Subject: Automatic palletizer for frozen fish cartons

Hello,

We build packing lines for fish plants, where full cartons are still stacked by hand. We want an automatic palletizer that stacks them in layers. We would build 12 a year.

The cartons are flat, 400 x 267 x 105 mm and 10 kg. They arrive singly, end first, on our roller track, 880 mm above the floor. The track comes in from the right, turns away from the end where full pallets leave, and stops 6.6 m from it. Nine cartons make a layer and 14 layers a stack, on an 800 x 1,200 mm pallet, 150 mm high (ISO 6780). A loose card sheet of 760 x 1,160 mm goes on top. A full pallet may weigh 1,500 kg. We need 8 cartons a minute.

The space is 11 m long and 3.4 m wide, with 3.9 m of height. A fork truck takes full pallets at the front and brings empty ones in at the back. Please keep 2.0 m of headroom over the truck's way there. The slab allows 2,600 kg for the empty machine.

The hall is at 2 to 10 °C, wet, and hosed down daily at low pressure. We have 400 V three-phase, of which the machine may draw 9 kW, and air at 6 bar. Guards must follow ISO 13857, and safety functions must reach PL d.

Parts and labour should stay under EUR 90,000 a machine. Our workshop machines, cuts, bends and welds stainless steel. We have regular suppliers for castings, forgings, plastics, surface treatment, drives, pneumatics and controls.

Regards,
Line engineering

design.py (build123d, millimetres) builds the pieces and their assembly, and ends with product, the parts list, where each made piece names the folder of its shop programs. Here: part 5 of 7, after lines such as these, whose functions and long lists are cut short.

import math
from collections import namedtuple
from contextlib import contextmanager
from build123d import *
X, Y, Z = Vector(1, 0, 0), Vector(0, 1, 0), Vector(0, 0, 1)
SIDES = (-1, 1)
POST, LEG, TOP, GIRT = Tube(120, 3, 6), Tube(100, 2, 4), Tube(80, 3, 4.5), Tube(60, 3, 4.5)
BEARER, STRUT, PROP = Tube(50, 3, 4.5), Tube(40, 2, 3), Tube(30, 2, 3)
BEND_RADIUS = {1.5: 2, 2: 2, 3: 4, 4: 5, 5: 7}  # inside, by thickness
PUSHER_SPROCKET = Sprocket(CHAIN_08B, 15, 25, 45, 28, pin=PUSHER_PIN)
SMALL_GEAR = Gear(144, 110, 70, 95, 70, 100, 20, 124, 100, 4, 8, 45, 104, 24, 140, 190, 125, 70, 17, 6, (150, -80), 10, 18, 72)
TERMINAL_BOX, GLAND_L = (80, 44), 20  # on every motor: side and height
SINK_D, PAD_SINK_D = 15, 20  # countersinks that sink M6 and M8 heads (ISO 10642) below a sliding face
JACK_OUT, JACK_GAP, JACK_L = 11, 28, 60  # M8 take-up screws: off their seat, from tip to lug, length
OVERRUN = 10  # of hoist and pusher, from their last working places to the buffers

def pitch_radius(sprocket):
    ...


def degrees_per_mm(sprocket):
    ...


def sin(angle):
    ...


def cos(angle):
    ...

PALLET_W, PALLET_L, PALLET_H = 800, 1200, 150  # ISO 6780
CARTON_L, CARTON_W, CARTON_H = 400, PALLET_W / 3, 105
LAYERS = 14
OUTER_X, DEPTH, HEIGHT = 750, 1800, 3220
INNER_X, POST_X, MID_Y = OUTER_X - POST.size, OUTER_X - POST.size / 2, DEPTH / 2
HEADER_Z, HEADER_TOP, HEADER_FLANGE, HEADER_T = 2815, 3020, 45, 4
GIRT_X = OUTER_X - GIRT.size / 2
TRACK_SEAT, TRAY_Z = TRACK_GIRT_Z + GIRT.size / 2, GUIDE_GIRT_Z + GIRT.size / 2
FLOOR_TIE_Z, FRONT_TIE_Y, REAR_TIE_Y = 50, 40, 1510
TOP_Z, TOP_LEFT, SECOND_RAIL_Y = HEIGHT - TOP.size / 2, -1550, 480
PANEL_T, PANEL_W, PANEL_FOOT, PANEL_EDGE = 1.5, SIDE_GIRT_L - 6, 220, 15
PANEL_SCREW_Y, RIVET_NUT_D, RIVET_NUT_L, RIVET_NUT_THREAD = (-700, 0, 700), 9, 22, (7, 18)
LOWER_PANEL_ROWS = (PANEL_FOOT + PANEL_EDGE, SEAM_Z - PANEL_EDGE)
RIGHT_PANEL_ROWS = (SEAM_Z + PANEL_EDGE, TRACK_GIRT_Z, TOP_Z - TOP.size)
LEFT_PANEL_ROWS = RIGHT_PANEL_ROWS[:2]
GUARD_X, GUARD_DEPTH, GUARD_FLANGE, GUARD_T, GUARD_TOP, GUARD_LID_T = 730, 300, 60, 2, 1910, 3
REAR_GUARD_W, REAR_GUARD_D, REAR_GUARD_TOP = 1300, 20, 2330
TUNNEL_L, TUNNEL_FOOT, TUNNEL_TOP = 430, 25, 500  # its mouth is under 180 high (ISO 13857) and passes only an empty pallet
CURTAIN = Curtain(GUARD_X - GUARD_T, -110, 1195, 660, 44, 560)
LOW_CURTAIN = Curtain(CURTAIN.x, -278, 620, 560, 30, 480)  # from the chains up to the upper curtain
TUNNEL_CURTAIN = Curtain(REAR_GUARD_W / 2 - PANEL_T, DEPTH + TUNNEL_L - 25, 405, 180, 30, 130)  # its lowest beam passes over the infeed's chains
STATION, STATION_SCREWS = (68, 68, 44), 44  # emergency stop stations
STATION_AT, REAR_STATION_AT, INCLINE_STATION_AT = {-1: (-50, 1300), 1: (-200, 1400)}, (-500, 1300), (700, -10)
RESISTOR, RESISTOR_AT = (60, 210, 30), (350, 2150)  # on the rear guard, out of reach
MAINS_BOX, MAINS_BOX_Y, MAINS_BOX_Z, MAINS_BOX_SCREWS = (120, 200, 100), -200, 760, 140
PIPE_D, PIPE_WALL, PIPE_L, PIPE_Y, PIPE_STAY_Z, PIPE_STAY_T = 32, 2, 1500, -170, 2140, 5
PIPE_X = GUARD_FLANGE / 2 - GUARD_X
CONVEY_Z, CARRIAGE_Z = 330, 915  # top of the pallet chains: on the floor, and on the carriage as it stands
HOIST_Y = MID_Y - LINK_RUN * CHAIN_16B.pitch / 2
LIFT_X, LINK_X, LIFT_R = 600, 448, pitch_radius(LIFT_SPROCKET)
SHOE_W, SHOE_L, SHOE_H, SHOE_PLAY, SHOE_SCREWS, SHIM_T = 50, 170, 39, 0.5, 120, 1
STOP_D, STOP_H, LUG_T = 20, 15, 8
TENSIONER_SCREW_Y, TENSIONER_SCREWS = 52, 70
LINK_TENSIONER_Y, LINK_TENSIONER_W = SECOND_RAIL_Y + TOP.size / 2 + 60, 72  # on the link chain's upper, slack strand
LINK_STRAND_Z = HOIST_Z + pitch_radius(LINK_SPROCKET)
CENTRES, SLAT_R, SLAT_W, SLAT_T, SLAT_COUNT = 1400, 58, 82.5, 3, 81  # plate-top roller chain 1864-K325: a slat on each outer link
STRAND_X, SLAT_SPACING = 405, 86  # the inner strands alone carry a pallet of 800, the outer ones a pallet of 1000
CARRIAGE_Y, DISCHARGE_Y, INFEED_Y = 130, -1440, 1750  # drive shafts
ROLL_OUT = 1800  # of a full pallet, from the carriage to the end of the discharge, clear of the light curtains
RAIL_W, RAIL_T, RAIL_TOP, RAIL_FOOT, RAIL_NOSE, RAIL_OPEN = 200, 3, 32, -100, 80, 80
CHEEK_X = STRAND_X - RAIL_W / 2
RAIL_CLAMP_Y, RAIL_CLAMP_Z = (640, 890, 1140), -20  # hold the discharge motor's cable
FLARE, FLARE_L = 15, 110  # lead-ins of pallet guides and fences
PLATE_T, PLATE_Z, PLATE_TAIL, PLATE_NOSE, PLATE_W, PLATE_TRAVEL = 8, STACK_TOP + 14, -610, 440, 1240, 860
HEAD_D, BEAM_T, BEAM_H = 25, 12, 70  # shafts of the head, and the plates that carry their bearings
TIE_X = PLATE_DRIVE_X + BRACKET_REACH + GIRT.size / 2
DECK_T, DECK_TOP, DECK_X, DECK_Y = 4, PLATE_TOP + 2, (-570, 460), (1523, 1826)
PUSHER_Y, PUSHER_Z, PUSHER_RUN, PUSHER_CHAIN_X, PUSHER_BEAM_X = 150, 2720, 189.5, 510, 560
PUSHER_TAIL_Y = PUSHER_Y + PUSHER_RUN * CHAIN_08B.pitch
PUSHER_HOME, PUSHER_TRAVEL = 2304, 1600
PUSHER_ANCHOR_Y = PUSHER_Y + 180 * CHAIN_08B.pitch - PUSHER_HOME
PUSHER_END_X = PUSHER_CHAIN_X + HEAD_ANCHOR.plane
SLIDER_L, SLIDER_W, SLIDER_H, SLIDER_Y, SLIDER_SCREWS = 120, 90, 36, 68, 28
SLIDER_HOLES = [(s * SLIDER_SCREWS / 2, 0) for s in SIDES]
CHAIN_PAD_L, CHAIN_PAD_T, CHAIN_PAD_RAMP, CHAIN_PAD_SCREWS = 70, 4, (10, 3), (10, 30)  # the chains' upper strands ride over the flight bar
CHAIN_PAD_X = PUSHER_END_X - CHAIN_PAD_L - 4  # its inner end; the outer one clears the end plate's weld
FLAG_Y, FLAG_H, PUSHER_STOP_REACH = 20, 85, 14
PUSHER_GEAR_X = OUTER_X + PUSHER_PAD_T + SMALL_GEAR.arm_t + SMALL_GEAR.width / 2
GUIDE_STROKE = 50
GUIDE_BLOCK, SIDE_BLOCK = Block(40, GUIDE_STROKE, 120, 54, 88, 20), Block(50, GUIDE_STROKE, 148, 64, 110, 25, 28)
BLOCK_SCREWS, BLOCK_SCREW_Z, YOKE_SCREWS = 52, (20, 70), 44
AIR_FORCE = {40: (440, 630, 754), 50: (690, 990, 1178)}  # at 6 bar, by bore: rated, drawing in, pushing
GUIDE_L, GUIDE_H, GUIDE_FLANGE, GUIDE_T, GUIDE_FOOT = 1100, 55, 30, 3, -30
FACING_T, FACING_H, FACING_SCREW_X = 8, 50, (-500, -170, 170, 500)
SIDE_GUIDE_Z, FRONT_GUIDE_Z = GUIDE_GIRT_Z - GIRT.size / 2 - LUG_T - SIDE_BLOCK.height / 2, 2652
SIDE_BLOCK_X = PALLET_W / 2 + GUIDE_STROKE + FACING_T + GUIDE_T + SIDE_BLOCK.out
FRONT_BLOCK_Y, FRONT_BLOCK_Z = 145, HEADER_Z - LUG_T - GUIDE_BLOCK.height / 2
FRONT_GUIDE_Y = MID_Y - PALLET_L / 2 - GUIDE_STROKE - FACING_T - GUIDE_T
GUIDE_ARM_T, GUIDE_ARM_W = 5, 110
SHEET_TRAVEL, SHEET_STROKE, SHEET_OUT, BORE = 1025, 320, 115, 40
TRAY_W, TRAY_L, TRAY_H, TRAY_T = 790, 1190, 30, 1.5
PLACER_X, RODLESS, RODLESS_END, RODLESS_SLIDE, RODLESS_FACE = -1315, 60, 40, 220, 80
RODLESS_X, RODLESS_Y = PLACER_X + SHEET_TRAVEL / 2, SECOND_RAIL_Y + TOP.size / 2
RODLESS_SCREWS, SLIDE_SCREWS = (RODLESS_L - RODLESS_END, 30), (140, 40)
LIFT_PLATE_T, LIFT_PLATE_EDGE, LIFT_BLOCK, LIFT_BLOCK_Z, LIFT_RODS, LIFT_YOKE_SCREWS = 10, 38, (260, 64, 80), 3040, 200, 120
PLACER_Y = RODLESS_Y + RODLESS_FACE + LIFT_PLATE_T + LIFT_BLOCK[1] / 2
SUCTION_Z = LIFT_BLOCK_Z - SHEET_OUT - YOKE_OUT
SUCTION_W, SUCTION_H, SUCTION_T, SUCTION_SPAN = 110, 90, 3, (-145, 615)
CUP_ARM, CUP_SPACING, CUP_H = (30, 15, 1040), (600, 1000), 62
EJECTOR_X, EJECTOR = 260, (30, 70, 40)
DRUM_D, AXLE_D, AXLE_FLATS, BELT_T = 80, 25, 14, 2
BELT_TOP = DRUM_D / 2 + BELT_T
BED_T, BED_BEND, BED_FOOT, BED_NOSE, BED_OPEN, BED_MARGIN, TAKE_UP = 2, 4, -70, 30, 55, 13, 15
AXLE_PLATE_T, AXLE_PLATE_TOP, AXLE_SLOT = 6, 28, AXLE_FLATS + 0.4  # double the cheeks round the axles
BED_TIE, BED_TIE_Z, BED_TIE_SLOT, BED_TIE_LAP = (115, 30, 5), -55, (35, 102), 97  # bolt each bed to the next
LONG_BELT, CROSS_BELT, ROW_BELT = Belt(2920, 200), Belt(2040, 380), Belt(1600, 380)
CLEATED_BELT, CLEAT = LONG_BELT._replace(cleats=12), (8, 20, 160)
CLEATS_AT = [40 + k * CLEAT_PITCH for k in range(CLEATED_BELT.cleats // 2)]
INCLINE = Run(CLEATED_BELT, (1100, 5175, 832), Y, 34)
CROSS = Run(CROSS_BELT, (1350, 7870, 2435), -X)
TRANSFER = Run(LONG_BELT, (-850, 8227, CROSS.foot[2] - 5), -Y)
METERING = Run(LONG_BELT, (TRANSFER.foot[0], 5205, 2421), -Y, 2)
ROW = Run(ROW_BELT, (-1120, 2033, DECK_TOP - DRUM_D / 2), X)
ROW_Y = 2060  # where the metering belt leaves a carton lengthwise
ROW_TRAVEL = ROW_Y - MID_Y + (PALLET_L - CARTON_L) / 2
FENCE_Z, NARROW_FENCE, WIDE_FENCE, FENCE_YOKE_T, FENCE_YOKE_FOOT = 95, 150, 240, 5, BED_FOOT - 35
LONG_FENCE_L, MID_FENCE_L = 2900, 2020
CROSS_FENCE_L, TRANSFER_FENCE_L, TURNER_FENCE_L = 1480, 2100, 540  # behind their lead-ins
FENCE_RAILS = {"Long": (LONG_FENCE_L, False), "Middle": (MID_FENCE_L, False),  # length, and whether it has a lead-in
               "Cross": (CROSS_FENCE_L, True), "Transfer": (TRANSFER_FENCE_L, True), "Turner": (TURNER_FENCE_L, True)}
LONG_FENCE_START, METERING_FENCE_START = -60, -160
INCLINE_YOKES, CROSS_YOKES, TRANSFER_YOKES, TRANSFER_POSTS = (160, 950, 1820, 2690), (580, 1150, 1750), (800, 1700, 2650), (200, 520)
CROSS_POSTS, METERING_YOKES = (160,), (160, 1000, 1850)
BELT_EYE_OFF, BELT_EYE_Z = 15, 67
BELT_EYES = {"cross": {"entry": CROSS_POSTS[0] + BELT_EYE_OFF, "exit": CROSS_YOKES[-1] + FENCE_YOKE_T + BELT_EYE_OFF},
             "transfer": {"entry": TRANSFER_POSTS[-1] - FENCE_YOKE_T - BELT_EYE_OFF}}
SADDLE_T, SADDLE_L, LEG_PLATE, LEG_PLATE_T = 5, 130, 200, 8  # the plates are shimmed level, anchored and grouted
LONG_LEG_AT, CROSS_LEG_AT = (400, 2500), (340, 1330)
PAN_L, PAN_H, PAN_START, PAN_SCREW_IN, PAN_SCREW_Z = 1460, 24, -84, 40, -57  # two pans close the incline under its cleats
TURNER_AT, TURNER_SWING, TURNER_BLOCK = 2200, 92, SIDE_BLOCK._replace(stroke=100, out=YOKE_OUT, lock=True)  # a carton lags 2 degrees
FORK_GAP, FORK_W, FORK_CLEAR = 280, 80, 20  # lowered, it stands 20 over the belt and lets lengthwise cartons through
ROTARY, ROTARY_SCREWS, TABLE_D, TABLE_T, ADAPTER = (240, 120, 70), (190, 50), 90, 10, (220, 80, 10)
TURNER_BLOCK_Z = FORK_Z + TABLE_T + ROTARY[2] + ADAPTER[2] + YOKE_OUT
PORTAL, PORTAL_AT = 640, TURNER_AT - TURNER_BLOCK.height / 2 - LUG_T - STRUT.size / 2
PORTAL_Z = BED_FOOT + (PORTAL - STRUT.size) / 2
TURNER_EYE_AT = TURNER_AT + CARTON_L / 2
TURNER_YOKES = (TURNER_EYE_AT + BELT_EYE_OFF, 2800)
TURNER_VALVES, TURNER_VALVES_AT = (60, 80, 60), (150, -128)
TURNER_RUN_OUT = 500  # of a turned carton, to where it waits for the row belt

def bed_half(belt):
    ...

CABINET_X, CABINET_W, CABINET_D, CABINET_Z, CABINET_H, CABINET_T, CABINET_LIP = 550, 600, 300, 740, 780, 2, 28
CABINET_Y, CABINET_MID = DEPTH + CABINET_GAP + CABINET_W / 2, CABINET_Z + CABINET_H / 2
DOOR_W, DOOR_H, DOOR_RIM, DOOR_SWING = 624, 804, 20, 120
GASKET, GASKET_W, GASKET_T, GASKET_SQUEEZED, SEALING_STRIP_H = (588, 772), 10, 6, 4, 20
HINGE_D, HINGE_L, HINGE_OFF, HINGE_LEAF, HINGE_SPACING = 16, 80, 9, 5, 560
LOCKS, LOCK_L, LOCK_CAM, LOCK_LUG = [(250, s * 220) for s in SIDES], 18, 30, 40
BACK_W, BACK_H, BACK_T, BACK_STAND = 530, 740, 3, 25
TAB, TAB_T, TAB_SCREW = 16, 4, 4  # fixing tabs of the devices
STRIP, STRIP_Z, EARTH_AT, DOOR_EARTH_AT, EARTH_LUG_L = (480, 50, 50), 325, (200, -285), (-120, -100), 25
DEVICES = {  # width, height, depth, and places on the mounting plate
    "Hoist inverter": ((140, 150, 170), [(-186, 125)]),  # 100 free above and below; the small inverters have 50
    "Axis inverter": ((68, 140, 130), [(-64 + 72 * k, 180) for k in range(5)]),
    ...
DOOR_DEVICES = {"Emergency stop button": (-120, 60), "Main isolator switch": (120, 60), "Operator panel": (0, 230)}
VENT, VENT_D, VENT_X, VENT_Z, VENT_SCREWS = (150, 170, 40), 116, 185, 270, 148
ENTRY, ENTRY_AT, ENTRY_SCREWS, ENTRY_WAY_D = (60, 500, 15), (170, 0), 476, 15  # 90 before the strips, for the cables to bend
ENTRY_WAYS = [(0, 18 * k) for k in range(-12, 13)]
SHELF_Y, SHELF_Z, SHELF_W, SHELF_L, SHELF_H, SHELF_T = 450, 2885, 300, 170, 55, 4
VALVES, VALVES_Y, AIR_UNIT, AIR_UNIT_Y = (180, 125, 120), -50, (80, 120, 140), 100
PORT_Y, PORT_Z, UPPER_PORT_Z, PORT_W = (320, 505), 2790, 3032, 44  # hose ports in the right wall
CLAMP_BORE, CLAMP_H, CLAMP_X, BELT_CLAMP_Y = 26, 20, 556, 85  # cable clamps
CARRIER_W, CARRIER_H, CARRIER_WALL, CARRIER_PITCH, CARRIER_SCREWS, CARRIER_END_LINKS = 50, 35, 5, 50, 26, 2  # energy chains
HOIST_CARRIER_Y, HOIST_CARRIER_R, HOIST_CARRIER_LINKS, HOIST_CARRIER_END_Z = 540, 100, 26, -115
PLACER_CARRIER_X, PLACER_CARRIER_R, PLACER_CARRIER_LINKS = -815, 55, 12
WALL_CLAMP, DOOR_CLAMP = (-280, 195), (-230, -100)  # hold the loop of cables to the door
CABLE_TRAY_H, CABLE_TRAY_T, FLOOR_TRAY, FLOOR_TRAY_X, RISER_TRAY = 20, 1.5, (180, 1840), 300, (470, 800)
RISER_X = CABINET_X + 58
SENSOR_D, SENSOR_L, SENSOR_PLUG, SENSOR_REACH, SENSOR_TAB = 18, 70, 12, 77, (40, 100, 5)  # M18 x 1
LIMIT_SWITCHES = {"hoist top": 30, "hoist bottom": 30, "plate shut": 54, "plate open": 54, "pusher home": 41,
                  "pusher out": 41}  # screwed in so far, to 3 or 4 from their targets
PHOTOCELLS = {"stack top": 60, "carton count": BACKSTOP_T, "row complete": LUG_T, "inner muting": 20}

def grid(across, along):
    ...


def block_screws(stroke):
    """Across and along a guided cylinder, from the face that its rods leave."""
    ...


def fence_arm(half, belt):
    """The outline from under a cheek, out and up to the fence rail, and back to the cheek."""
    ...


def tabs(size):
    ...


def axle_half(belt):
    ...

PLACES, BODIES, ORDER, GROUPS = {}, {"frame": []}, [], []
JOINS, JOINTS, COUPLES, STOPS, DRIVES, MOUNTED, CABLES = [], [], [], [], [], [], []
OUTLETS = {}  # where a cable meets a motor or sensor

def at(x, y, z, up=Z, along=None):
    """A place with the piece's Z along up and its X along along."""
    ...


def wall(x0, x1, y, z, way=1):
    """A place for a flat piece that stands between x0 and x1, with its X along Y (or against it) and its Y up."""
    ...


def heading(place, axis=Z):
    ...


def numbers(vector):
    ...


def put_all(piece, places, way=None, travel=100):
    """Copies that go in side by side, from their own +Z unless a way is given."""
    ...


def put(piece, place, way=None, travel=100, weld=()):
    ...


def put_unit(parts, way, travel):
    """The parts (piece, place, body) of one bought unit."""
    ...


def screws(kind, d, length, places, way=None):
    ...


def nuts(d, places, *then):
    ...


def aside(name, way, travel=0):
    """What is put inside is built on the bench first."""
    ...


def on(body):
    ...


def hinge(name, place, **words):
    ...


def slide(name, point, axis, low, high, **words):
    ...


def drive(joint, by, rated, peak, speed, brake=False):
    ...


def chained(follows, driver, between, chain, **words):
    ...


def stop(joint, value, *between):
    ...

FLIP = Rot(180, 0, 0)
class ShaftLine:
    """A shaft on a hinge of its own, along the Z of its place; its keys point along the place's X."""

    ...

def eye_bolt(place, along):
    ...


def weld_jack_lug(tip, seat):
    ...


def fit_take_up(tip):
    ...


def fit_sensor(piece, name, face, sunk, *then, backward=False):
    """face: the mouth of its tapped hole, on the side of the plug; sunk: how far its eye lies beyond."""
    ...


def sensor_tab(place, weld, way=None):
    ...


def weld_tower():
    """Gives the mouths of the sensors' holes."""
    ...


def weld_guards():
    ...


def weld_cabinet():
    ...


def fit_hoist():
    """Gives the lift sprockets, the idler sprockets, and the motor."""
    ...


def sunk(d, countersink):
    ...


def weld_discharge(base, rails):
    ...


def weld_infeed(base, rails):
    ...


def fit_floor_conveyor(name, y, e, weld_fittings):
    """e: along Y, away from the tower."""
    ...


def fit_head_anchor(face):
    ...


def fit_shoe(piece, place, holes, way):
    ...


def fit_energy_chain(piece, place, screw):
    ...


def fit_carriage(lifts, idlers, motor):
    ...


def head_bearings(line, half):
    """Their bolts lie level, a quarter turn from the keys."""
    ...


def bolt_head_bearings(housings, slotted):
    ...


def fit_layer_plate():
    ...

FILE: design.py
def fit_chain_pads(bar):
    for s in SIDES:
        pad = at(s * CHAIN_PAD_X, PUSHER_HOME + STRUT.size / 2, PUSHER_Z + STRUT.size / 2, X * s, Y * s)
        seats = [pad * at(0, 0, z, Y) for z in CHAIN_PAD_SCREWS]
        JOINS.extend([nut, bar, "crimp"] for nut in put_all("Rivet nut", seats))
        put("Chain pad", pad, Z)
        screws("Button screw", 6, 20, [seat * Pos(0, 0, CHAIN_PAD_T) for seat in seats])


def fit_pusher():
    wheels = {}
    for y, end, key_way in ((PUSHER_TAIL_Y, "tail", Z), (PUSHER_Y, "drive", -Z)):
        line = ShaftLine(f"pusher {end} shaft", at(0, y, PUSHER_Z, X, key_way), HEAD_D)
        with aside(line.body, [Z * 55, Y * 300, Z * 60, X * 1800]):
            line.bar(f"Pusher {end} shaft", -PUSHER_BEAM_X)
            wheels[end] = [line.sprocket("Pusher sprocket", PUSHER_SPROCKET, s * PUSHER_CHAIN_X, end == "drive") for s in SIDES]
            housings = head_bearings(line, PUSHER_BEAM_X)
        bolt_head_bearings(housings, slotted=end == "tail")
    buffers = [put("Rubber stop", lug * Pos(PUSHER_STOP_REACH, 0, LUG_T)) for lug in PLACES["Pusher stop lug"]]
    with on(slide("row pusher", (0, PUSHER_HOME, PUSHER_Z), -Y, -OVERRUN, PUSHER_TRAVEL + OVERRUN)):
        faces = [at(s * (PUSHER_END_X + LUG_T), PUSHER_HOME + SLIDER_Y, PUSHER_Z, X * s, Z) for s in SIDES]
        sliders = [fit_shoe("Pusher slider", face * Pos(0, 0, SHIM_T), SLIDER_HOLES, -heading(face)) for face in faces]
        with aside("row pusher", Z, 400):
            bar = put("Flight bar", at(-PUSHER_END_X, PUSHER_HOME + STRUT.size / 2, PUSHER_Z, X, Z))
            put("Pusher blade", Pos(0, PUSHER_HOME, PUSHER_Z), -Y, weld=[bar])
            for s in SIDES:
                put("Pusher end plate", wall(s * PUSHER_END_X, s * (PUSHER_END_X + LUG_T), PUSHER_HOME, PUSHER_Z), X * s, weld=[bar])
            fit_chain_pads(bar)
        for face in faces:
            put("Slider shim", face, Z, 200)  # chosen to set the side play
            screws("Bolt", 8, 20, [face * at(u, v, -LUG_T, -Z) for u, v in SLIDER_HOLES])
        combs = [fit_head_anchor(at(s * PUSHER_END_X, PUSHER_HOME + PUSHER_ANCHOR_Y, PUSHER_Z - pitch_radius(PUSHER_SPROCKET), X * -s, -Z)) for s in SIDES]
    chains = [put("Pusher chain", at(s * PUSHER_CHAIN_X, PUSHER_Y, PUSHER_Z, -X), "opened") for s in SIDES]
    for idler, wheel, comb, chain in zip(*wheels.values(), combs, chains):
        chained("pusher drive shaft", "row pusher", [wheel, comb], chain, ratio=-degrees_per_mm(PUSHER_SPROCKET))
        chained("pusher tail shaft", "pusher drive shaft", [idler, wheel], chain)
    stop("row pusher", PUSHER_TRAVEL + OVERRUN, sliders[0], buffers[0])
    stop("row pusher", -OVERRUN, sliders[0], buffers[1])
    return line


def fit_pusher_motor(line):
    motor, bolt = line.gearmotor("Pusher", SMALL_GEAR, at(PUSHER_GEAR_X, PUSHER_Y, PUSHER_Z, X, -Z), PUSHER_GEAR_X, 9, -1, Y)
    eye_bolt(bolt, -Y)
    drive("row pusher", motor, 980, 1600, 490, True)  # 0.55 kW at 155 rpm: 30 N m on a pitch radius of 31

def fit_cladding():
    for s, rows in zip(SIDES, (LEFT_PANEL_ROWS, RIGHT_PANEL_ROWS)):
        lower, upper = (wall(s * OUTER_X, s * (OUTER_X + PANEL_T), MID_Y, z) for z in (LOWER_PANEL_ROWS[0], rows[0]))
        seats = [at(s * OUTER_X, MID_Y + y, z, X * s) for z in LOWER_PANEL_ROWS + rows for y in PANEL_SCREW_Y]
        tubes = [f"{piece}-{1 + (s > 0)}" for piece in ("Seam girt", "Seam girt", "Track girt")] + ["Top side rail-1"]
        in_row = len(PANEL_SCREW_Y)
        JOINS.extend([nut, tubes[k // in_row], "crimp"] for k, nut in enumerate(put_all("Rivet nut", seats[in_row:])))  # upset behind the wall
        put("Lower panel", lower, X * s)
        if s < 0:
            put("Left upper panel", upper, -X)
        else:
            with aside("right upper panel", X, 300):
                put("Valve shelf", SHELF, X, weld=[put("Right upper panel", upper)])
                for z in (PORT_Z, UPPER_PORT_Z):
                    put("Port grommet", at(OUTER_X, sum(PORT_Y) / 2, z, X), "opened")
        for length, places in ((10, seats[:in_row]), (16, seats[in_row:])):
            screws("Button screw", 6, length, [seat * Pos(0, 0, PANEL_T) for seat in places])


def fit_cylinder(joint, name, size, place, plate_t, way):
    """Gives the face of its yoke."""
    slide(joint, place.position, heading(place), 0, size.stroke)
    unit = put_unit([(f"{name} cylinder", place, None), (f"{name} cylinder slide", place, joint)], way, 0)
    screws("Bolt", 8, 20 if plate_t == LUG_T else 16, [place * at(x, size.height / 2 + plate_t, z, Y) for x, z in block_screws(size.stroke)],
           [heading(place, Y) * 22, way[-1]])
    air_drive(joint, unit, size.bore, 0, size.stroke, 200 if size.stroke == GUIDE_STROKE else 330, size.lock)
    return place * Pos(0, 0, size.out)


def sink_yoke_screws(yoke, t):
    screws("Countersunk screw", 8, 20, [yoke * Pos(s * YOKE_SCREWS / 2, 0, t - sunk(8, PAD_SINK_D)) for s in SIDES])


def air_drive(joint, unit, bore, low, high, speed, lock=False):
    drive(joint, unit, *AIR_FORCE[bore][:2], speed, lock)
    for value in (low, high):
        stop(joint, value, *unit)


def fit_squaring_guide(face, through=0):
    way = [heading(face) * 200, Z * -400]
    put("Squaring guide", face, way)
    screws("Bolt", 8, 16 if through else 12, [face * Pos(s * YOKE_SCREWS / 2, 0, GUIDE_T) for s in SIDES])
    if through:
        nuts(8, [face * at(s * YOKE_SCREWS / 2, 0, -through, -Z) for s in SIDES])
    put("Guide facing", face * Pos(0, 0, GUIDE_T + FACING_T / 2), way)
    screws("Countersunk screw", 6, 16, [face * Pos(x, 0, GUIDE_T + FACING_T - sunk(6, SINK_D)) for x in FACING_SCREW_X])
    nuts(6, [face * at(x, 0, 0, -Z) for x in FACING_SCREW_X])


def fit_guides():
    yoke = fit_cylinder("front guide", "Guide", GUIDE_BLOCK, at(0, FRONT_BLOCK_Y, FRONT_BLOCK_Z, Y, -X), LUG_T, [Y * 600])
    with on("front guide"):
        put("Front guide arm", Pos(yoke.position), Y)
        screws("Bolt", 8, 16, [yoke * Pos(s * YOKE_SCREWS / 2, 0, GUIDE_ARM_T) for s in SIDES])
        fit_squaring_guide(at(0, FRONT_GUIDE_Y, FRONT_GUIDE_Z, Y, -X), GUIDE_ARM_T)
    for s, joint in zip(SIDES, ("left guide", "right guide")):
        yoke = fit_cylinder(joint, "Side guide", SIDE_BLOCK, at(s * SIDE_BLOCK_X, MID_Y, SIDE_GUIDE_Z, X * -s, Y * -s), LUG_T, [X * -s * 600])
        with on(joint):
            fit_squaring_guide(yoke)


def fit_sheet_placer():
    back = at(RODLESS_X, RODLESS_Y, TOP_Z, Y)
    slide("sheet traverse", (PLACER_X, RODLESS_Y + RODLESS, TOP_Z), X, 0, SHEET_TRAVEL, after={"sheet lift": -SHEET_OUT})
    unit = put_unit([("Rodless cylinder", back, None), ("Rodless cylinder slide", at(PLACER_X, RODLESS_Y, TOP_Z, Y), "sheet traverse")], Y, 200)
    screws("Bolt", 8, 100, [back * at(x, z, -TOP.size, -Z) for x, z in grid(*RODLESS_SCREWS)])
    air_drive("sheet traverse", unit, BORE, 0, SHEET_TRAVEL, 500)
    block, beam = at(PLACER_X, PLACER_Y, LIFT_BLOCK_Z, -Z), Pos(PLACER_X, PLACER_Y, SUCTION_Z)
    face = RODLESS_Y + RODLESS_FACE
    anchors = put_all("Rivet nut", [Pos(PLACER_CARRIER_X, SECOND_RAIL_Y + s * CARRIER_SCREWS / 2, HEIGHT) for s in SIDES])
    JOINS.extend([nut, "Placer rail-1", "crimp"] for nut in anchors)
    fit_energy_chain("Placer energy chain", at(PLACER_CARRIER_X, SECOND_RAIL_Y, HEIGHT, -X, -Y), 20)
    with on("sheet traverse"):
        arm = Pos(PLACER_X, SECOND_RAIL_Y, HEIGHT + 2 * PLACER_CARRIER_R)
        with aside("lift plate", Y, 300):
            put("Energy chain arm", arm, weld=[put("Lift plate", at(PLACER_X, face + LIFT_PLATE_T, TOP_Z, -Y))])
        fit_energy_chain("Energy chain end", arm * at(0, 0, 0, -X, -Y), 10)
        screws("Bolt", 8, 20, [at(PLACER_X + x, face + LIFT_PLATE_T, TOP_Z + z, Y) for x, z in grid(*SLIDE_SCREWS)])
        slide("sheet lift", block.position, -Z, -SHEET_OUT, SHEET_STROKE - SHEET_OUT, after={"sheet traverse": SHEET_TRAVEL, "layer plate": PLATE_TRAVEL})
        unit = put_unit([("Lift cylinder", block, None), ("Lift cylinder slide", block * Pos(0, 0, SHEET_OUT), "sheet lift")], Y, 200)
        screws("Bolt", 8, 20, [at(PLACER_X + x, face, LIFT_BLOCK_Z + LIFT_BLOCK[2] / 2 + z, -Y) for x, z in grid(*SLIDE_SCREWS)])
        air_drive("sheet lift", unit, BORE, -SHEET_OUT, SHEET_STROKE - SHEET_OUT, 300, lock=True)
    with on("sheet lift"):
        with aside("suction frame", -X, 1000):
            channel = put("Suction beam", beam)
            for s in SIDES:
                put("Cup arm", at(s * CUP_SPACING[0] / 2 - SHEET_TRAVEL, MID_Y, SUCTION_Z - SUCTION_H - CUP_ARM[1] / 2, Y), -Z, weld=[channel])
            put_all("Suction cup", [Pos(x - SHEET_TRAVEL, MID_Y + y, SUCTION_Z - SUCTION_H - CUP_ARM[1]) for x, y in grid(*CUP_SPACING)], -Z)
        screws("Bolt", 8, 12, [beam * at(s * LIFT_YOKE_SCREWS / 2, 0, -SUCTION_T, -Z) for s in SIDES])
        fit_device("Vacuum ejector", EJECTOR, beam * at(EJECTOR_X, 0, 0, Z, Y), SUCTION_T)


def belt_base(run):
    return at(*run.foot, Z, run.way) * Rot(0, -run.slope, 0)


def belt_jack_tips(run):
    return [belt_base(run) * at(AXLE_D / 2, s * (bed_half(run.belt) + AXLE_PLATE_T + JACK_OUT), 0, X, -Z) for s in SIDES]


def motor_plate_faces(run, z):
    return [belt_base(run) * at(run.belt.centres, s * (bed_half(run.belt) + AXLE_PLATE_T), z, Y * s) for s in SIDES]


def weld_bed_ends(run, bed, feeder):
    """The plates that carry the axles, and the ties to the belt that feeds it."""
    base, plates = belt_base(run), []
    for s, tip in zip(SIDES, belt_jack_tips(run)):
        y, outward = s * (bed_half(run.belt) + AXLE_PLATE_T / 2), heading(base, Y) * s
        plates.append(put("Idler axle plate", base * at(0, y + AXLE_PLATE_T / 2, 0, -Y), outward, 20, weld=[bed]))
        put("Motor axle plate", base * at(run.belt.centres, y - AXLE_PLATE_T / 2, 0, Y, -X), outward, 20, weld=[bed])
        weld_jack_lug(tip, plates[-1])
    for hole, plate in zip(motor_plate_faces(feeder, BED_TIE_Z) if feeder else (), plates):
        in_line = feeder.way == run.way
        reach = BED_TIE_LAP if in_line else (Vector(run.foot) - hole.position).dot(feeder.way) - bed_half(run.belt)
        put("Bed tie", at(*(hole.position + feeder.way * reach), heading(hole), -feeder.way), -feeder.way, weld=[plate if in_line else bed])


def weld_belt(run, size, legs, feeder=None):
    """legs: (piece, distance from the idler); gives the bed."""
    base, saddles = belt_base(run), []
    for piece, along in legs:
        saddle = base * Pos(along, 0, BED_FOOT - SADDLE_T)
        ground = at(saddle.position.X, saddle.position.Y, 0, Z, run.way)
        MOUNTED.append(put("Leg plate", ground))
        leg = put(piece, ground * Pos(0, 0, LEG_PLATE_T), weld=MOUNTED[-1:])
        saddles.append(put("Wide leg saddle" if run is CROSS else "Narrow leg saddle", saddle, weld=[leg]))
    bed = put(f"{size} belt bed", base, weld=saddles)
    weld_bed_ends(run, bed, feeder)
    return bed


def weld_fences(run, bed, kind, yokes, rails, posts=(), clamps=(1,)):
    """rails: (piece, start or bend) on the right and on the left; the posts back the right one. Gives the yokes, then the posts."""
    base, names = belt_base(run), []
    for along in yokes:
        names.append(put(f"{kind} fence yoke", base * at(along, 0, 0, X), [heading(base) * -220, heading(base, Y) * 600], weld=[bed]))
        for s in clamps:
            put("Cable clamp", base * at(along + FENCE_YOKE_T / 2, s * BELT_CLAMP_Y, FENCE_YOKE_FOOT, -Z), weld=names[-1:])
    posts = [put("Fence post", base * at(along, -bed_half(run.belt), 0, -X, -Y), -heading(base, Y), weld=[bed]) for along in posts]
    for s, (piece, start) in zip(SIDES, rails):
        place = base * at(start, s * (NARROW_FENCE if kind == "Narrow" else WIDE_FENCE), FENCE_Z, X, Y * s)
        rail = put(piece + " fence rail", place, heading(base), weld=names + posts * (s < 0))
        length, flared = FENCE_RAILS[piece]
        for end in (Pos(0, 0, length), Rot(0, 180 - FLARE, 0) * Pos(0, 0, FLARE_L) if flared else FLIP):
            put("Fence cap", place * end, travel=20, weld=[rail])
    return names + posts


def belt_eye(run, along, out, seat):
    base = belt_base(run)
    return sensor_tab(base * at(along, -out, BELT_EYE_Z, -Y, Z), seat, heading(base))


def fit_belt(name, run, drum, loop, seats=()):
    """drum and loop: the kinds of its drum motor and belt;"""
    base, belt, wide = belt_base(run), run.belt, run.belt.width == ROW_BELT.width
    out = fence_arm(WIDE_FENCE if wide else NARROW_FENCE, belt)[1][0]
    eyes = {f"{name} {eye}": belt_eye(run, along, out, seat) for (eye, along), seat in zip(BELT_EYES.get(name, {}).items(), seats)}
    for eye, face in eyes.items():
        fit_sensor("Photocell", eye, face, SENSOR_TAB[2])
    shells = []
    for x, piece, e in ((0, "Row idler" if wide else "Feed idler", -1), (belt.centres, drum + " drum motor", 1)):
        place = base * at(x, 0, 0, Y)
        body = hinge(f"{name} belt" + " idler" * (e < 0), place)
        unit = put_unit([(piece + " axle", place, None), (piece + " shell", place, body)],
                        [heading(base, X) * e * 45, heading(base) * 90, heading(base, X) * e * 100], 0)
        shells.append(unit[1])
    bolted, gland = motor_plate_faces(run, 0)
    put("Axle washer", bolted, [heading(bolted) * 5, heading(base) * -150])
    screws("Bolt", 8, 16, [bolted * Pos(0, 0, 2)], [heading(bolted) * 16.5, heading(base) * -150])
    put("Nut M12", gland, travel=GLAND_L + 5)
    OUTLETS[name] = place * Pos(0, 0, axle_half(belt) + GLAND_L)
    chained(f"{name} belt idler", f"{name} belt", shells, put(loop + " carton belt", base * at(0, 0, 0, -Y), "opened"))
    for tip in belt_jack_tips(run):
        fit_take_up(tip)
    drive(f"{name} belt", unit, *((40, 64) if belt.cleats else (20, 32)), 560 if wide else 420)  # 0.4 and 0.3 m/s


@contextmanager
def belt_conveyor(name, run):
    """It is built aside, pushed between the ties of the belt that it feeds, and bolted to them."""
    with aside(name + " conveyor", -run.way, 500):
        yield
    for hole in motor_plate_faces(run, BED_TIE_Z):
        put("Axle washer", hole * Pos(0, 0, BED_TIE[2]), travel=20)
        screws("Bolt", 8, 16, [hole * Pos(0, 0, BED_TIE[2] + 2)])


def weld_turner(bed):
    base = belt_base(METERING)
    yokes = weld_fences(METERING, bed, "Turner", TURNER_YOKES, [("Turner", LONG_FENCE_L - TURNER_FENCE_L)] * 2, clamps=SIDES)
    bars = [bed]
    for k in range(4):
        bar = base * at(PORTAL_AT, 0, PORTAL_Z, X) * Rot(0, 0, 90 * k) * at(-PORTAL / 2, -PORTAL / 2, 0, X)
        bars.append(put("Portal bar", bar, -heading(bar, X), weld=bars[-1:] + bars[1:2] * (k == 3)))
    put("Turner plate", TURNER_PLATE, weld=bars[3:4])
    return belt_eye(METERING, TURNER_EYE_AT, fence_arm(WIDE_FENCE, LONG_BELT)[1][0], yokes[0])


def fit_turner(eye):
    """The belt stops a carton in the lowered fork, which turns it a quarter, rises, and swings back over it as it leaves."""
    base = belt_base(METERING)
    fit_sensor("Photocell", "turner", eye, SENSOR_TAB[2])
    yoke = fit_cylinder("turner lift", "Turner", TURNER_BLOCK, base * at(TURNER_AT, 0, TURNER_BLOCK_Z, -Z, -Y), LUG_T,
                        [heading(base, X) * 200, heading(base) * -150])
    fit_device("Turner valve terminal", TURNER_VALVES, TURNER_PLATE * Pos(*TURNER_VALVES_AT, LUG_T))
    with on("turner lift"):
        put("Turner adapter", yoke * Pos(0, 0, ADAPTER[2] / 2))
        sink_yoke_screws(yoke, ADAPTER[2])
        back = yoke * Pos(0, 0, ADAPTER[2])
        swing = hinge("turner swing", back, range=[0, TURNER_SWING])
        unit = put_unit([("Rotary actuator", back, None), ("Rotary table", back, swing)], heading(base, X), 400)
        screws("Bolt", 8, 20, [yoke * at(x, y, 0, -Z) for x, y in grid(*ROTARY_SCREWS)])
    with on(swing):
        table = back * Pos(0, 0, ROTARY[2] + TABLE_T)
        with aside("turner fork", heading(base, X), 500):
            bar = put("Turner bar", table)
            for s in SIDES:
                put("Turner paddle", table * at(s * FORK_GAP / 2, 0, 0, Z, X * s), heading(table, X) * s, weld=[bar])
        screws("Bolt", 8, 20, [table * Pos(x, y, LUG_T) for x, y in grid(YOKE_SCREWS, YOKE_SCREWS)])
    drive(swing, unit, 17, 24, 120)  # a 10 kg carton on the matt belt asks 6 to 9 N m


def fit_return_pans():
    base, half = belt_base(INCLINE), bed_half(CLEATED_BELT)
    for e in SIDES:
        place = base * at(PAN_START + PAN_L, 0, BED_FOOT, Z, X * e)
        seats = [place * at(PAN_SCREW_IN, s * (half - BED_T), PAN_SCREW_Z - BED_FOOT, Y * s) for s in SIDES]
        with aside("return pan", heading(place, X), PAN_L + 150):
            pan = put("Return pan", place)
            if e < 0:
                put("Foot hood", base * at(PAN_START, 0, BED_FOOT + PANEL_T + BEND_RADIUS[PANEL_T], Z, Y), weld=[pan])
            JOINS.extend([put("Rivet nut", seat), pan, "crimp"] for seat in seats)
        for seat in seats:
            screws("Button screw", 6, 16, [seat * Pos(0, 0, BED_T)])


def fit_carton_feed():
    long_rail = ("Long", LONG_FENCE_START)
    with belt_conveyor("metering", METERING):
        bed = weld_belt(METERING, "Long", zip(("Short metering leg", "Long metering leg"), LONG_LEG_AT), TRANSFER)
        weld_fences(METERING, bed, "Narrow", METERING_YOKES, [("Middle", METERING_FENCE_START)] * 2)
        fit_turner(weld_turner(bed))
        fit_belt("metering", METERING, "Feed", "Long")
    with belt_conveyor("transfer", TRANSFER):
        bed = weld_belt(TRANSFER, "Long", [("Transfer leg", along) for along in LONG_LEG_AT], CROSS)
        flared = ("Transfer", LONG_FENCE_START + LONG_FENCE_L - TRANSFER_FENCE_L)
        *_, post = weld_fences(TRANSFER, bed, "Narrow", TRANSFER_YOKES, [long_rail, flared], TRANSFER_POSTS)
        fit_belt("transfer", TRANSFER, "Feed", "Transfer", [post])
    with belt_conveyor("cross", CROSS):
        bed = weld_belt(CROSS, "Cross", [("Cross belt leg", along) for along in CROSS_LEG_AT], INCLINE)
        *_, yoke, post = weld_fences(CROSS, bed, "Wide", CROSS_YOKES, [("Middle", 0), ("Cross", MID_FENCE_L - CROSS_FENCE_L)], CROSS_POSTS)
        fit_belt("cross", CROSS, "Row", "Cross", [post, yoke])
    with belt_conveyor("incline", INCLINE):
        bed = weld_belt(INCLINE, "Incline", zip(("Short incline leg", "Long incline leg"), LONG_LEG_AT))
        weld_fences(INCLINE, bed, "Narrow", INCLINE_YOKES, [long_rail] * 2)
        along, z = INCLINE_STATION_AT
        fit_field_box("Emergency stop station", belt_base(INCLINE) * at(along, bed_half(CLEATED_BELT), z, Y, Z), STATION_SCREWS, BED_T)
        fit_belt("incline", INCLINE, "Incline", "Cleated")
        fit_return_pans()


def fit_device(piece, size, place, through=0):
    put(piece, place, travel=320)
    screws("Button screw", TAB_SCREW, 12 if through else 8, [place * Pos(x, y, TAB_T) for x, y in tabs(size)])
    if through:
        nuts(TAB_SCREW, [place * at(x, y, -through, -Z) for x, y in tabs(size)])


def fit_field_box(piece, place, spacing, sheet=GUARD_T):
    put(piece, place)
    screws("Button screw", 6, 16, [place * at(0, t * spacing / 2, -sheet, -Z) for t in SIDES])


def fit_earth_lug(stud):
    for piece, z in (("Earth lug", 2), ("Toothed washer", 3), ("Nut M6", 4)):
        put(piece, stud * Pos(0, 0, z), travel=320)


def fit_door():
    locks = [f"door lock {k + 1}" for k in range(len(LOCKS))]
    with on(hinge("cabinet door", DOOR_PIVOT, range=[0, DOOR_SWING], after=dict.fromkeys(locks, 90), holds_by="hand")):
        with aside("cabinet door", [Y * -9, X * 200]):
            door = put("Cabinet door", DOOR * FLIP)
            for place in HINGES:
                put("Hinge leaf", place, -Y, weld=[door])
            put("Earth stud", DOOR_EARTH, weld=[door])
            put("Cable clamp", DOOR * at(*DOOR_CLAMP, -CABINET_T, -Z), weld=[door])
            fit_earth_lug(DOOR_EARTH)
            JOINS.append([put("Door gasket", DOOR * at(0, 0, -CABINET_T, -Z)), door, "glue"])
            for piece, (u, v) in DOOR_DEVICES.items():
                put(piece, DOOR * Pos(u, v))
            for name, (u, v) in zip(locks, LOCKS):
                place = DOOR * Pos(u, v)
                unit = put_unit([("Lock housing", place, None), ("Lock insert", place, name)], X, 50)
                hinge(name, place, range=[0, 90], holds_by=unit)
                for value in (0, 90):
                    stop(name, value, *unit)
            put_all("Panel nut", [DOOR * at(u, v, -CABINET_T, -Z) for u, v in (*DOOR_DEVICES.values(), *LOCKS)])
            for name, (u, v) in zip(locks, LOCKS):
                with on(name):
                    put("Lock cam", DOOR * Pos(u, v), -X)  # on the insert's square, by the lock's own screw
    put_all("Hinge pin", HINGES, Z)
    stop("cabinet door", 0, "Door gasket-1", "Cabinet shell-1")
    stop("cabinet door", DOOR_SWING, "Hinge base-1", "Hinge leaf-1")


def fit_controls():
    for piece, (size, places) in DEVICES.items():
        for u, v in places:
            fit_device(piece, size, BACK * Pos(u, v, 0))
    fit_earth_lug(BACK * Pos(*EARTH_AT))
    for piece, s in (("Filter fan", -1), ("Outlet filter", 1)):
        fit_field_box(piece, at(CABINET_X + VENT_X, CABINET_Y + CABINET_W / 2, CABINET_MID + s * VENT_Z, Y), VENT_SCREWS, CABINET_T)
    for s in SIDES:
        face = at(CABINET_X + ENTRY_AT[0], CABINET_Y, CABINET_MID + s * CABINET_H / 2, Z * -s)
        put("Cable entry plate", face, [Z * -s * (SEALING_STRIP_H + 5), X * 250])
        screws("Button screw", 6, 16, [face * at(0, t * ENTRY_SCREWS / 2, -CABINET_T, -Z) for t in SIDES])
    fit_door()
    for s in SIDES:
        for piece, bar, sheet in (("Light curtain", CURTAIN, GUARD_T), ("Low light curtain", LOW_CURTAIN, GUARD_T),
                                  ("Tunnel light curtain", TUNNEL_CURTAIN, PANEL_T)):
            fit_field_box(piece, at(s * bar.x, bar.y, bar.z, X * -s), bar.screws, sheet)
        fit_field_box("Emergency stop station", at(s * GUARD_X - GUARD_T * (s > 0), *STATION_AT[s], -X), STATION_SCREWS)
    station, resistor = (at(x, DEPTH + REAR_GUARD_D, z, Y) for x, z in (REAR_STATION_AT, RESISTOR_AT))
    fit_field_box("Emergency stop station", station, STATION_SCREWS, PANEL_T)
    fit_device("Braking resistor", RESISTOR, resistor, PANEL_T)
    fit_field_box("Mains junction box", at(GUARD_T - GUARD_X, MAINS_BOX_Y, MAINS_BOX_Z, X), MAINS_BOX_SCREWS)
    for z, way in ((GUARD_TOP, -Z), (GUARD_TOP + GUARD_LID_T + PIPE_L, Z)):
        JOINS.append([put("Cable grommet", at(PIPE_X, PIPE_Y, z, way)), "Supply pipe-1", "press"])
    fit_device("Valve terminal", VALVES, SHELF * at(0, VALVES_Y, 0, Z, Y))
    fit_device("Air service unit", AIR_UNIT, SHELF * at(0, AIR_UNIT_Y, 0, Z, Y))


def lay_load():
    def lay(piece, place, way, *under):
        name = put(piece, place, way, 2000)
        JOINS.extend([name, other, "rests"] for other in under)
        return name

    lay("Slip sheets", Pos(-SHEET_TRAVEL, MID_Y, TRAY_Z + TRAY_T), [Z * TRAY_H, X * -1000], "Sheet tray-1")
    with on(slide("carton row", (0, ROW_Y, DECK_TOP), -Y, 0, ROW_TRAVEL, loose=True)):
        put("Carton row", Pos(0, ROW_Y, DECK_TOP + BELT_T), Z, 700)
    with on("hoist"), on(slide("pallet load", (0, MID_Y, CARRIAGE_Z), -Y, 0, ROLL_OUT, lifts_off=True, comes_out=True)):
        under = put("Pallet", Pos(0, MID_Y, CARRIAGE_Z), -Y, 2000)
        for k in range(LAYERS):
            under = lay("Carton layer", Pos(0, MID_Y, CARRIAGE_Z + PALLET_H + k * CARTON_H) * Rot(0, 0, 180 * k), -Y, under)
    for along in CLEATS_AT:
        lay("Carton", belt_base(INCLINE) * Pos(along + (CLEAT[0] + CARTON_L) / 2, 0, BELT_TOP), None)
    waiting = belt_base(METERING) * Pos(TURNER_AT, 0, BELT_TOP)
    with on(slide("turned carton", waiting.position, heading(waiting, X), 0, TURNER_RUN_OUT, loose=True)):
        JOINTS[-1].update(type="turn-slide", about=numbers(-heading(waiting)), range={"slide": [0, TURNER_RUN_OUT], "turn": [0, 90]})
        put("Carton", waiting, [heading(waiting, X) * -600, Z * 300])


BACK = at(CABINET_X + CABINET_T + BACK_STAND, CABINET_Y, CABINET_MID, X)
DOOR = at(CABINET_X + CABINET_D + GASKET_SQUEEZED + CABINET_T, CABINET_Y, CABINET_MID, X)
DOOR_PIVOT = DOOR * at(-DOOR_W / 2 - HINGE_OFF, 0, -DOOR_RIM - HINGE_OFF, -Y)
HINGES = [DOOR_PIVOT * Pos(0, 0, s * HINGE_SPACING / 2) for s in SIDES]
DOOR_EARTH = DOOR * at(*DOOR_EARTH_AT, -CABINET_T, -Z)
SHELF = Pos(OUTER_X + PANEL_T + SHELF_L / 2, SHELF_Y, SHELF_Z)
TURNER_PLATE = belt_base(METERING) * at(PORTAL_AT + STRUT.size / 2, 0, TURNER_BLOCK_Z, X, -Y)


def fit_all():
    eyes = weld_tower()
    weld_guards()
    weld_cabinet()
    pusher = fit_pusher()
    fit_guides()
    hoist = fit_hoist()
    for piece, sensors in (("Inductive limit switch", LIMIT_SWITCHES), ("Photocell", PHOTOCELLS)):
        for name, depth in sensors.items():
            fit_sensor(piece, name, eyes[name], depth, *{"hoist bottom": [Z * 200, X * -400], "plate shut": [Z * -100, X * 400]}.get(name, []))
    fit_carriage(*hoist)
    fit_sensor("Photocell", "outer muting", eyes["outer muting"], 45, backward=True)
    fit_layer_plate()
    fit_belt("row", ROW, "Row", "Row")
    fit_cladding()
    fit_pusher_motor(pusher)
    fit_sheet_placer()
    fit_floor_conveyor("discharge", DISCHARGE_Y, -1, weld_discharge)
    fit_floor_conveyor("infeed", INFEED_Y, 1, weld_infeed)
    fit_carton_feed()
    fit_controls()
    lay_load()


# ================================================================ cables and hoses
Lead = namedtuple("Lead", "d finish")
MAINS, HOIST_LEAD, MOTOR_LEAD, DRUM_LEAD = Lead(14, "grey rubber"), Lead(14, "grey rubber"), Lead(10, "grey rubber"), Lead(7, "grey rubber")
BUS, SIGNAL, PANEL_WIRE, EARTH = Lead(7, "dark grey rubber"), Lead(5, "black rubber"), Lead(5, "black rubber"), Lead(4, "green rubber")
TRAILING_LEAD, TRAILING_SIGNAL, HOSE, AIR_MAIN = Lead(10, "blue rubber"), Lead(5, "blue rubber"), Lead(6, "blue rubber"), Lead(10, "blue rubber")
CHAIN_BAND = Lead(12, "black plastic")
LANE = 7  # between the lines of a bundle
LOOM = [Vector(0, 0), *[Vector(cos(60 * k), sin(60 * k)) * 8.5 for k in (0, 3, 1, 4, 2, 5)]]  # lanes of a loom: six round the thickest


def course(start, *legs):
    """Each leg is a point, or (axis, coordinate): straight on along that axis."""
    points = [start]
    for leg in legs:
        points.append(leg if isinstance(leg, Vector) else points[-1] + leg[0] * (leg[1] - points[-1].dot(leg[0])))
    return points

def in_loom(points, lane, across=X):
    """The same course, in one of a loom's lanes."""
    ways = [(b - a).normalized() for a, b in zip(points, points[1:])]
    offset = across * LOOM[lane].X + ways[0].cross(across) * LOOM[lane].Y
    line = [points[0] + offset]
    for corner, before, after in zip(points[1:], ways, ways[1:]):
        mitre = (before + after).normalized()
        line.append(corner + offset - before * (offset.dot(mitre) / before.dot(mitre)))
        offset -= mitre * 2 * offset.dot(mitre)
    return [*line, points[-1] + offset]


def cable(lead, points, riders=(), swept=()):
    """Rounds the corners to four diameters, the swept ones as far as they go; riders: (corner, body) from which on it moves with that body."""
    ways = [(b - a).normalized() for a, b in zip(points, points[1:])]
    room = [(b - a).length * (0.9 if k in (0, len(ways) - 1) else 0.49) for k, (a, b) in enumerate(zip(points, points[1:]))]
    through = [(0, points[0], ways[0])]
    for k, (before, after) in enumerate(zip(ways, ways[1:]), 1):
        back = min(HOIST_CARRIER_R if k in swept else 4 * lead.d, room[k - 1], room[k])
        through += [(k, points[k] - before * back, before), (k, points[k] + after * back, after)]
    through.append((len(ways), points[-1], ways[-1]))
    CABLES.append({**lead._asdict(), "through": [[[body for corner, body in ((0, "frame"), *riders) if k >= corner][-1], numbers(p), numbers(way)]
                                                 for k, p, way in through]})


def bundle(points, riders=()):
    """A cylinder's two hoses, and the lead of its reed switches."""
    for lane, lead in ((-1, HOSE), (0, HOSE), (1, SIGNAL)):
        shift = (X + Y + Z) * lane * LANE
        line = [p + shift for p in points]
        for end, neighbour in ((0, 1), (-1, -2)):
            way = (points[end] - points[neighbour]).normalized()
            line[end] -= way * shift.dot(way)
        cable(lead, line, riders)


def plug(name):
    return OUTLETS[name].position


def terminal(way, strip):
    """Out of the upper (1) or lower (-1) terminal strip, to the bend before a grommet."""
    return course((BACK * Pos(ENTRY_WAYS[way][1], strip * STRIP_Z, STRIP[2])).position, (X, CABINET_X + ENTRY_AT[0]))


def floor_tray(way, y):
    return course(*terminal(way, -1), (Z, CABLE_TRAY_H / 2), (X, FLOOR_TRAY_X + 77 - 14 * way), (Y, y))


def riser(way, z):
    roof = CABINET_Z + CABINET_H
    return course(*terminal(way, 1), (Z, roof + 70), Vector(RISER_X, CABINET_Y + ENTRY_WAYS[way][1], roof + 190), (Z, z))


def across(way, x):
    return course(*riser(way, ROW.foot[2] + BED_FOOT - GIRT.size - 20), (X, x))


def over_the_chain(lane, x):
    """From above the cabinet, between the strands of the rear lift chain, to the right wall."""
    z = HEADER_Z - CLAMP_H
    return in_loom(course(Vector(RISER_X, DEPTH + 70, z), Vector(CLAMP_X, DEPTH - 10, z), (Y, DEPTH - HOIST_Y), (X, x)), lane, Z)


def on_belt(run, *points):
    return [(belt_base(run) * Pos(point)).position for point in points]


def bend_links(run, across):
    return [[point + across * s * (CARRIER_W - CHAIN_BAND.d) / 2 for point in run] for s in SIDES]


def lay_floor_cables():
    end = plug("hoist bottom")
    cable(SIGNAL, course(*floor_tray(0, end.Y - 70), (Z, FLOOR_TIE_Z), (X, POST_X), (Z, end.Z), (Y, end.Y), end))
    end = plug("inner muting")
    cable(SIGNAL, course(*floor_tray(1, end.Y + 100), (Z, FLOOR_TIE_Z), (X, end.X + 25), (Z, end.Z), (Y, end.Y), end))
    end = plug("outer muting")
    cable(SIGNAL, course(*floor_tray(2, -30), (X, end.X + 25), (Z, end.Z), (Y, end.Y), end))
    for s, curtain_way, station_way in ((1, 3, 4), (-1, 8, 9)):
        cable(SIGNAL, course(*floor_tray(curtain_way, CURTAIN.y / 2), (X, s * (CURTAIN.x - CURTAIN.width / 2)), (Y, CURTAIN.y), (Z, CURTAIN.z - CURTAIN.length / 2)))
        low = Vector(s * (LOW_CURTAIN.x - LOW_CURTAIN.width / 2), LOW_CURTAIN.y, LOW_CURTAIN.z + LOW_CURTAIN.length / 2)
        cable(SIGNAL, course(low, (Z, low.Z + 40), (Y, CURTAIN.y - CURTAIN.width / 2)))
        y, z = STATION_AT[s]
        cable(SIGNAL, course(*floor_tray(station_way, y), (X, s * GUARD_X - STATION[2] / 2 - 6), (Z, z - STATION[1] / 2)))
        bar = TUNNEL_CURTAIN
        cable(SIGNAL, course(*terminal(21 + s, -1), (Z, CABLE_TRAY_H / 2), (X, s * (bar.x - bar.width / 2)), (Y, bar.y), (Z, bar.z - bar.length / 2)))
    end = plug("discharge pallet")
    cable(SIGNAL, course(*floor_tray(5, end.Y), (Z, CONVEY_Z - SLAT_R + RAIL_FOOT - 10), (X, STRAND_X + RAIL_W / 2 + 12), (Z, end.Z - 45), (X, end.X + 25),
                         (Z, end.Z), end))
    end = plug("discharge")
    cable(MOTOR_LEAD, course(*floor_tray(6, -230), (X, CLAMP_H - CHEEK_X), (Z, CONVEY_Z - SLAT_R + RAIL_CLAMP_Z), (Y, end.Y + 250), end + Y * 100, end))
    cable(MAINS, course(*floor_tray(7, MAINS_BOX_Y), (X, PIPE_X), (Z, MAINS_BOX_Z - MAINS_BOX[1] / 2)))
    cable(MAINS, course(Vector(PIPE_X, PIPE_Y, GUARD_TOP + PIPE_L + 50), (Z, MAINS_BOX_Z + MAINS_BOX[1] / 2)))
    end = plug("infeed")
    cable(MOTOR_LEAD, course(*terminal(12, -1), (Z, CABLE_TRAY_H / 2), (X, end.X), (Z, end.Z), end))
    x, z = REAR_STATION_AT
    cable(SIGNAL, course(*terminal(13, -1), (Z, TUNNEL_TOP + 5), (Y, DEPTH + REAR_GUARD_D + 10), (X, x), (Z, z - STATION[1] / 2)))
    end = plug("infeed pallet")
    cable(SIGNAL, course(*terminal(24, -1), (Z, end.Z), (Y, end.Y), end))


def lay_head_cables():
    def forward(lane, x):
        run = over_the_chain(lane, x)
        return [*riser(lane + 2, run[0].Z), *run]

    x, z = RESISTOR_AT
    cable(DRUM_LEAD, course(*riser(0, z), (Y, DEPTH + REAR_GUARD_D + 10), (X, x + RESISTOR[0] / 2)))
    end = plug("hoist top")
    cable(SIGNAL, course(*riser(1, end.Z), (X, end.X - 30), (Y, end.Y), end))
    end = plug("Pusher")
    cable(MOTOR_LEAD, course(*forward(0, GIRT_X), (Y, PORT_Y[1]), (X, end.X), (Z, PORT_Z - 90), (Y, end.Y + 100), (Z, end.Z - 50), (Y, end.Y), end))
    end = plug("stack top")
    cable(SIGNAL, course(*forward(1, POST_X - 10), (Y, end.Y + 60), (Z, end.Z), (X, end.X + 25), (Y, end.Y), end))
    end = valve_port(6)
    cable(BUS, course(*forward(2, GIRT_X), (Y, end.Y), (X, end.X + 45), (Z, end.Z), end))
    end = plug("pusher out")
    cable(SIGNAL, course(*forward(3, GIRT_X - LANE), Vector(GIRT_X - LANE, end.Y, end.Z), end))
    end = SHELF.position + Vector(AIR_UNIT[1] / 2, AIR_UNIT_Y, 45)
    cable(SIGNAL, course(*forward(4, GIRT_X + LANE), (Y, PORT_Y[1] - 15), (X, end.X + 45), (Y, end.Y), (Z, end.Z), end))
    cable(SIGNAL, course(*forward(5, GIRT_X + LANE), (Y, LINK_TENSIONER_Y + 90), (Z, LINK_STRAND_Z + TENSIONER_SCREW_Y), (X, LINK_X), (Y, LINK_TENSIONER_Y + 50)))
    end = plug("plate shut")
    cable(SIGNAL, course(*across(16, -OUTER_X - 20), (Y, end.Y - 50), (Z, TRACK_SEAT + 15), (X, end.X - 50), (Z, end.Z - 30), (Y, end.Y), (X, end.X), end))
    end = plug("carton count")
    cable(SIGNAL, course(*across(17, end.X), (Y, DEPTH - POST.size - 15), (Z, end.Z), end))
    end = plug("Plate")
    cable(MOTOR_LEAD, course(*across(18, -880), (Y, DEPTH - POST.size - 30), (X, TIE_X), (Y, end.Y), (Z, end.Z - 50), (X, end.X), end))
    end = plug("plate open")
    cable(SIGNAL, course(*across(19, -900), (Y, DEPTH - POST.size - 15), (X, TIE_X - 20), (Y, end.Y), (X, end.X), end))
    end = plug("Hoist")
    cable(HOIST_LEAD, course(*riser(20, TOP_Z), (Y, DEPTH + 15), (X, end.X), (Y, end.Y + 70), (Z, end.Z), end))
    end = plug("pusher home")
    cable(SIGNAL, course(*across(21, end.X + 35), (Z, end.Z), (Y, end.Y), end))
    end = plug("row")
    cable(DRUM_LEAD, course(*across(22, end.X), (Z, end.Z), end))
    end = plug("row complete")
    cable(SIGNAL, course(*riser(23, end.Z), (X, end.X + 45), (Y, end.Y), end))
    end = plug("metering")
    cable(DRUM_LEAD, course(*across(24, end.X + 40), (Y, end.Y), (Z, end.Z), end))


def lay_belt_cables():
    """One loom in the clamps under the fence yokes."""
    level = FENCE_YOKE_FOOT - CLAMP_H

    def under(run, *places):
        return on_belt(run, *[(along, BELT_CLAMP_Y, level) for along in places])

    cross, incline = under(CROSS, 1690, 520), under(INCLINE, 2760, 890)
    trunk = course(*under(METERING, 2870, 100), *under(TRANSFER, 2720, 740), (Y, cross[0].Y), *cross, (X, incline[0].X), *incline)

    def as_far_as(lane, corner):
        line = in_loom(trunk[:corner + 1], lane)
        return [*across(8 + lane, line[0].X), *line]

    end = plug("transfer")
    cable(DRUM_LEAD, course(*as_far_as(1, 1), (Y, end.Y), (X, end.X + 40), (Z, end.Z), end))
    end = plug("cross")
    cable(DRUM_LEAD, course(*as_far_as(3, 3), (Y, end.Y - 40), (X, end.X), (Z, end.Z), end))
    end = plug("transfer entry")
    cable(SIGNAL, course(*as_far_as(2, 3), (Y, end.Y), (X, end.X - 30), (Z, end.Z), end))
    for eye, lane, corner in (("cross exit", 4, 4), ("cross entry", 5, 6)):
        end = plug(eye)
        cable(SIGNAL, course(*as_far_as(lane, corner), (X, end.X), (Y, end.Y + 30), (Z, end.Z), end))
    end = plug("incline")
    cable(DRUM_LEAD, course(*as_far_as(0, 6), (X, end.X - 40), (Y, end.Y), (Z, end.Z), end))
    (along, z), out = INCLINE_STATION_AT, bed_half(CLEATED_BELT) + STATION[2] / 2
    cable(SIGNAL, [*as_far_as(6, 9), *under(INCLINE, along), *on_belt(INCLINE, (along, out, level), (along, out, z - STATION[0] / 2))])
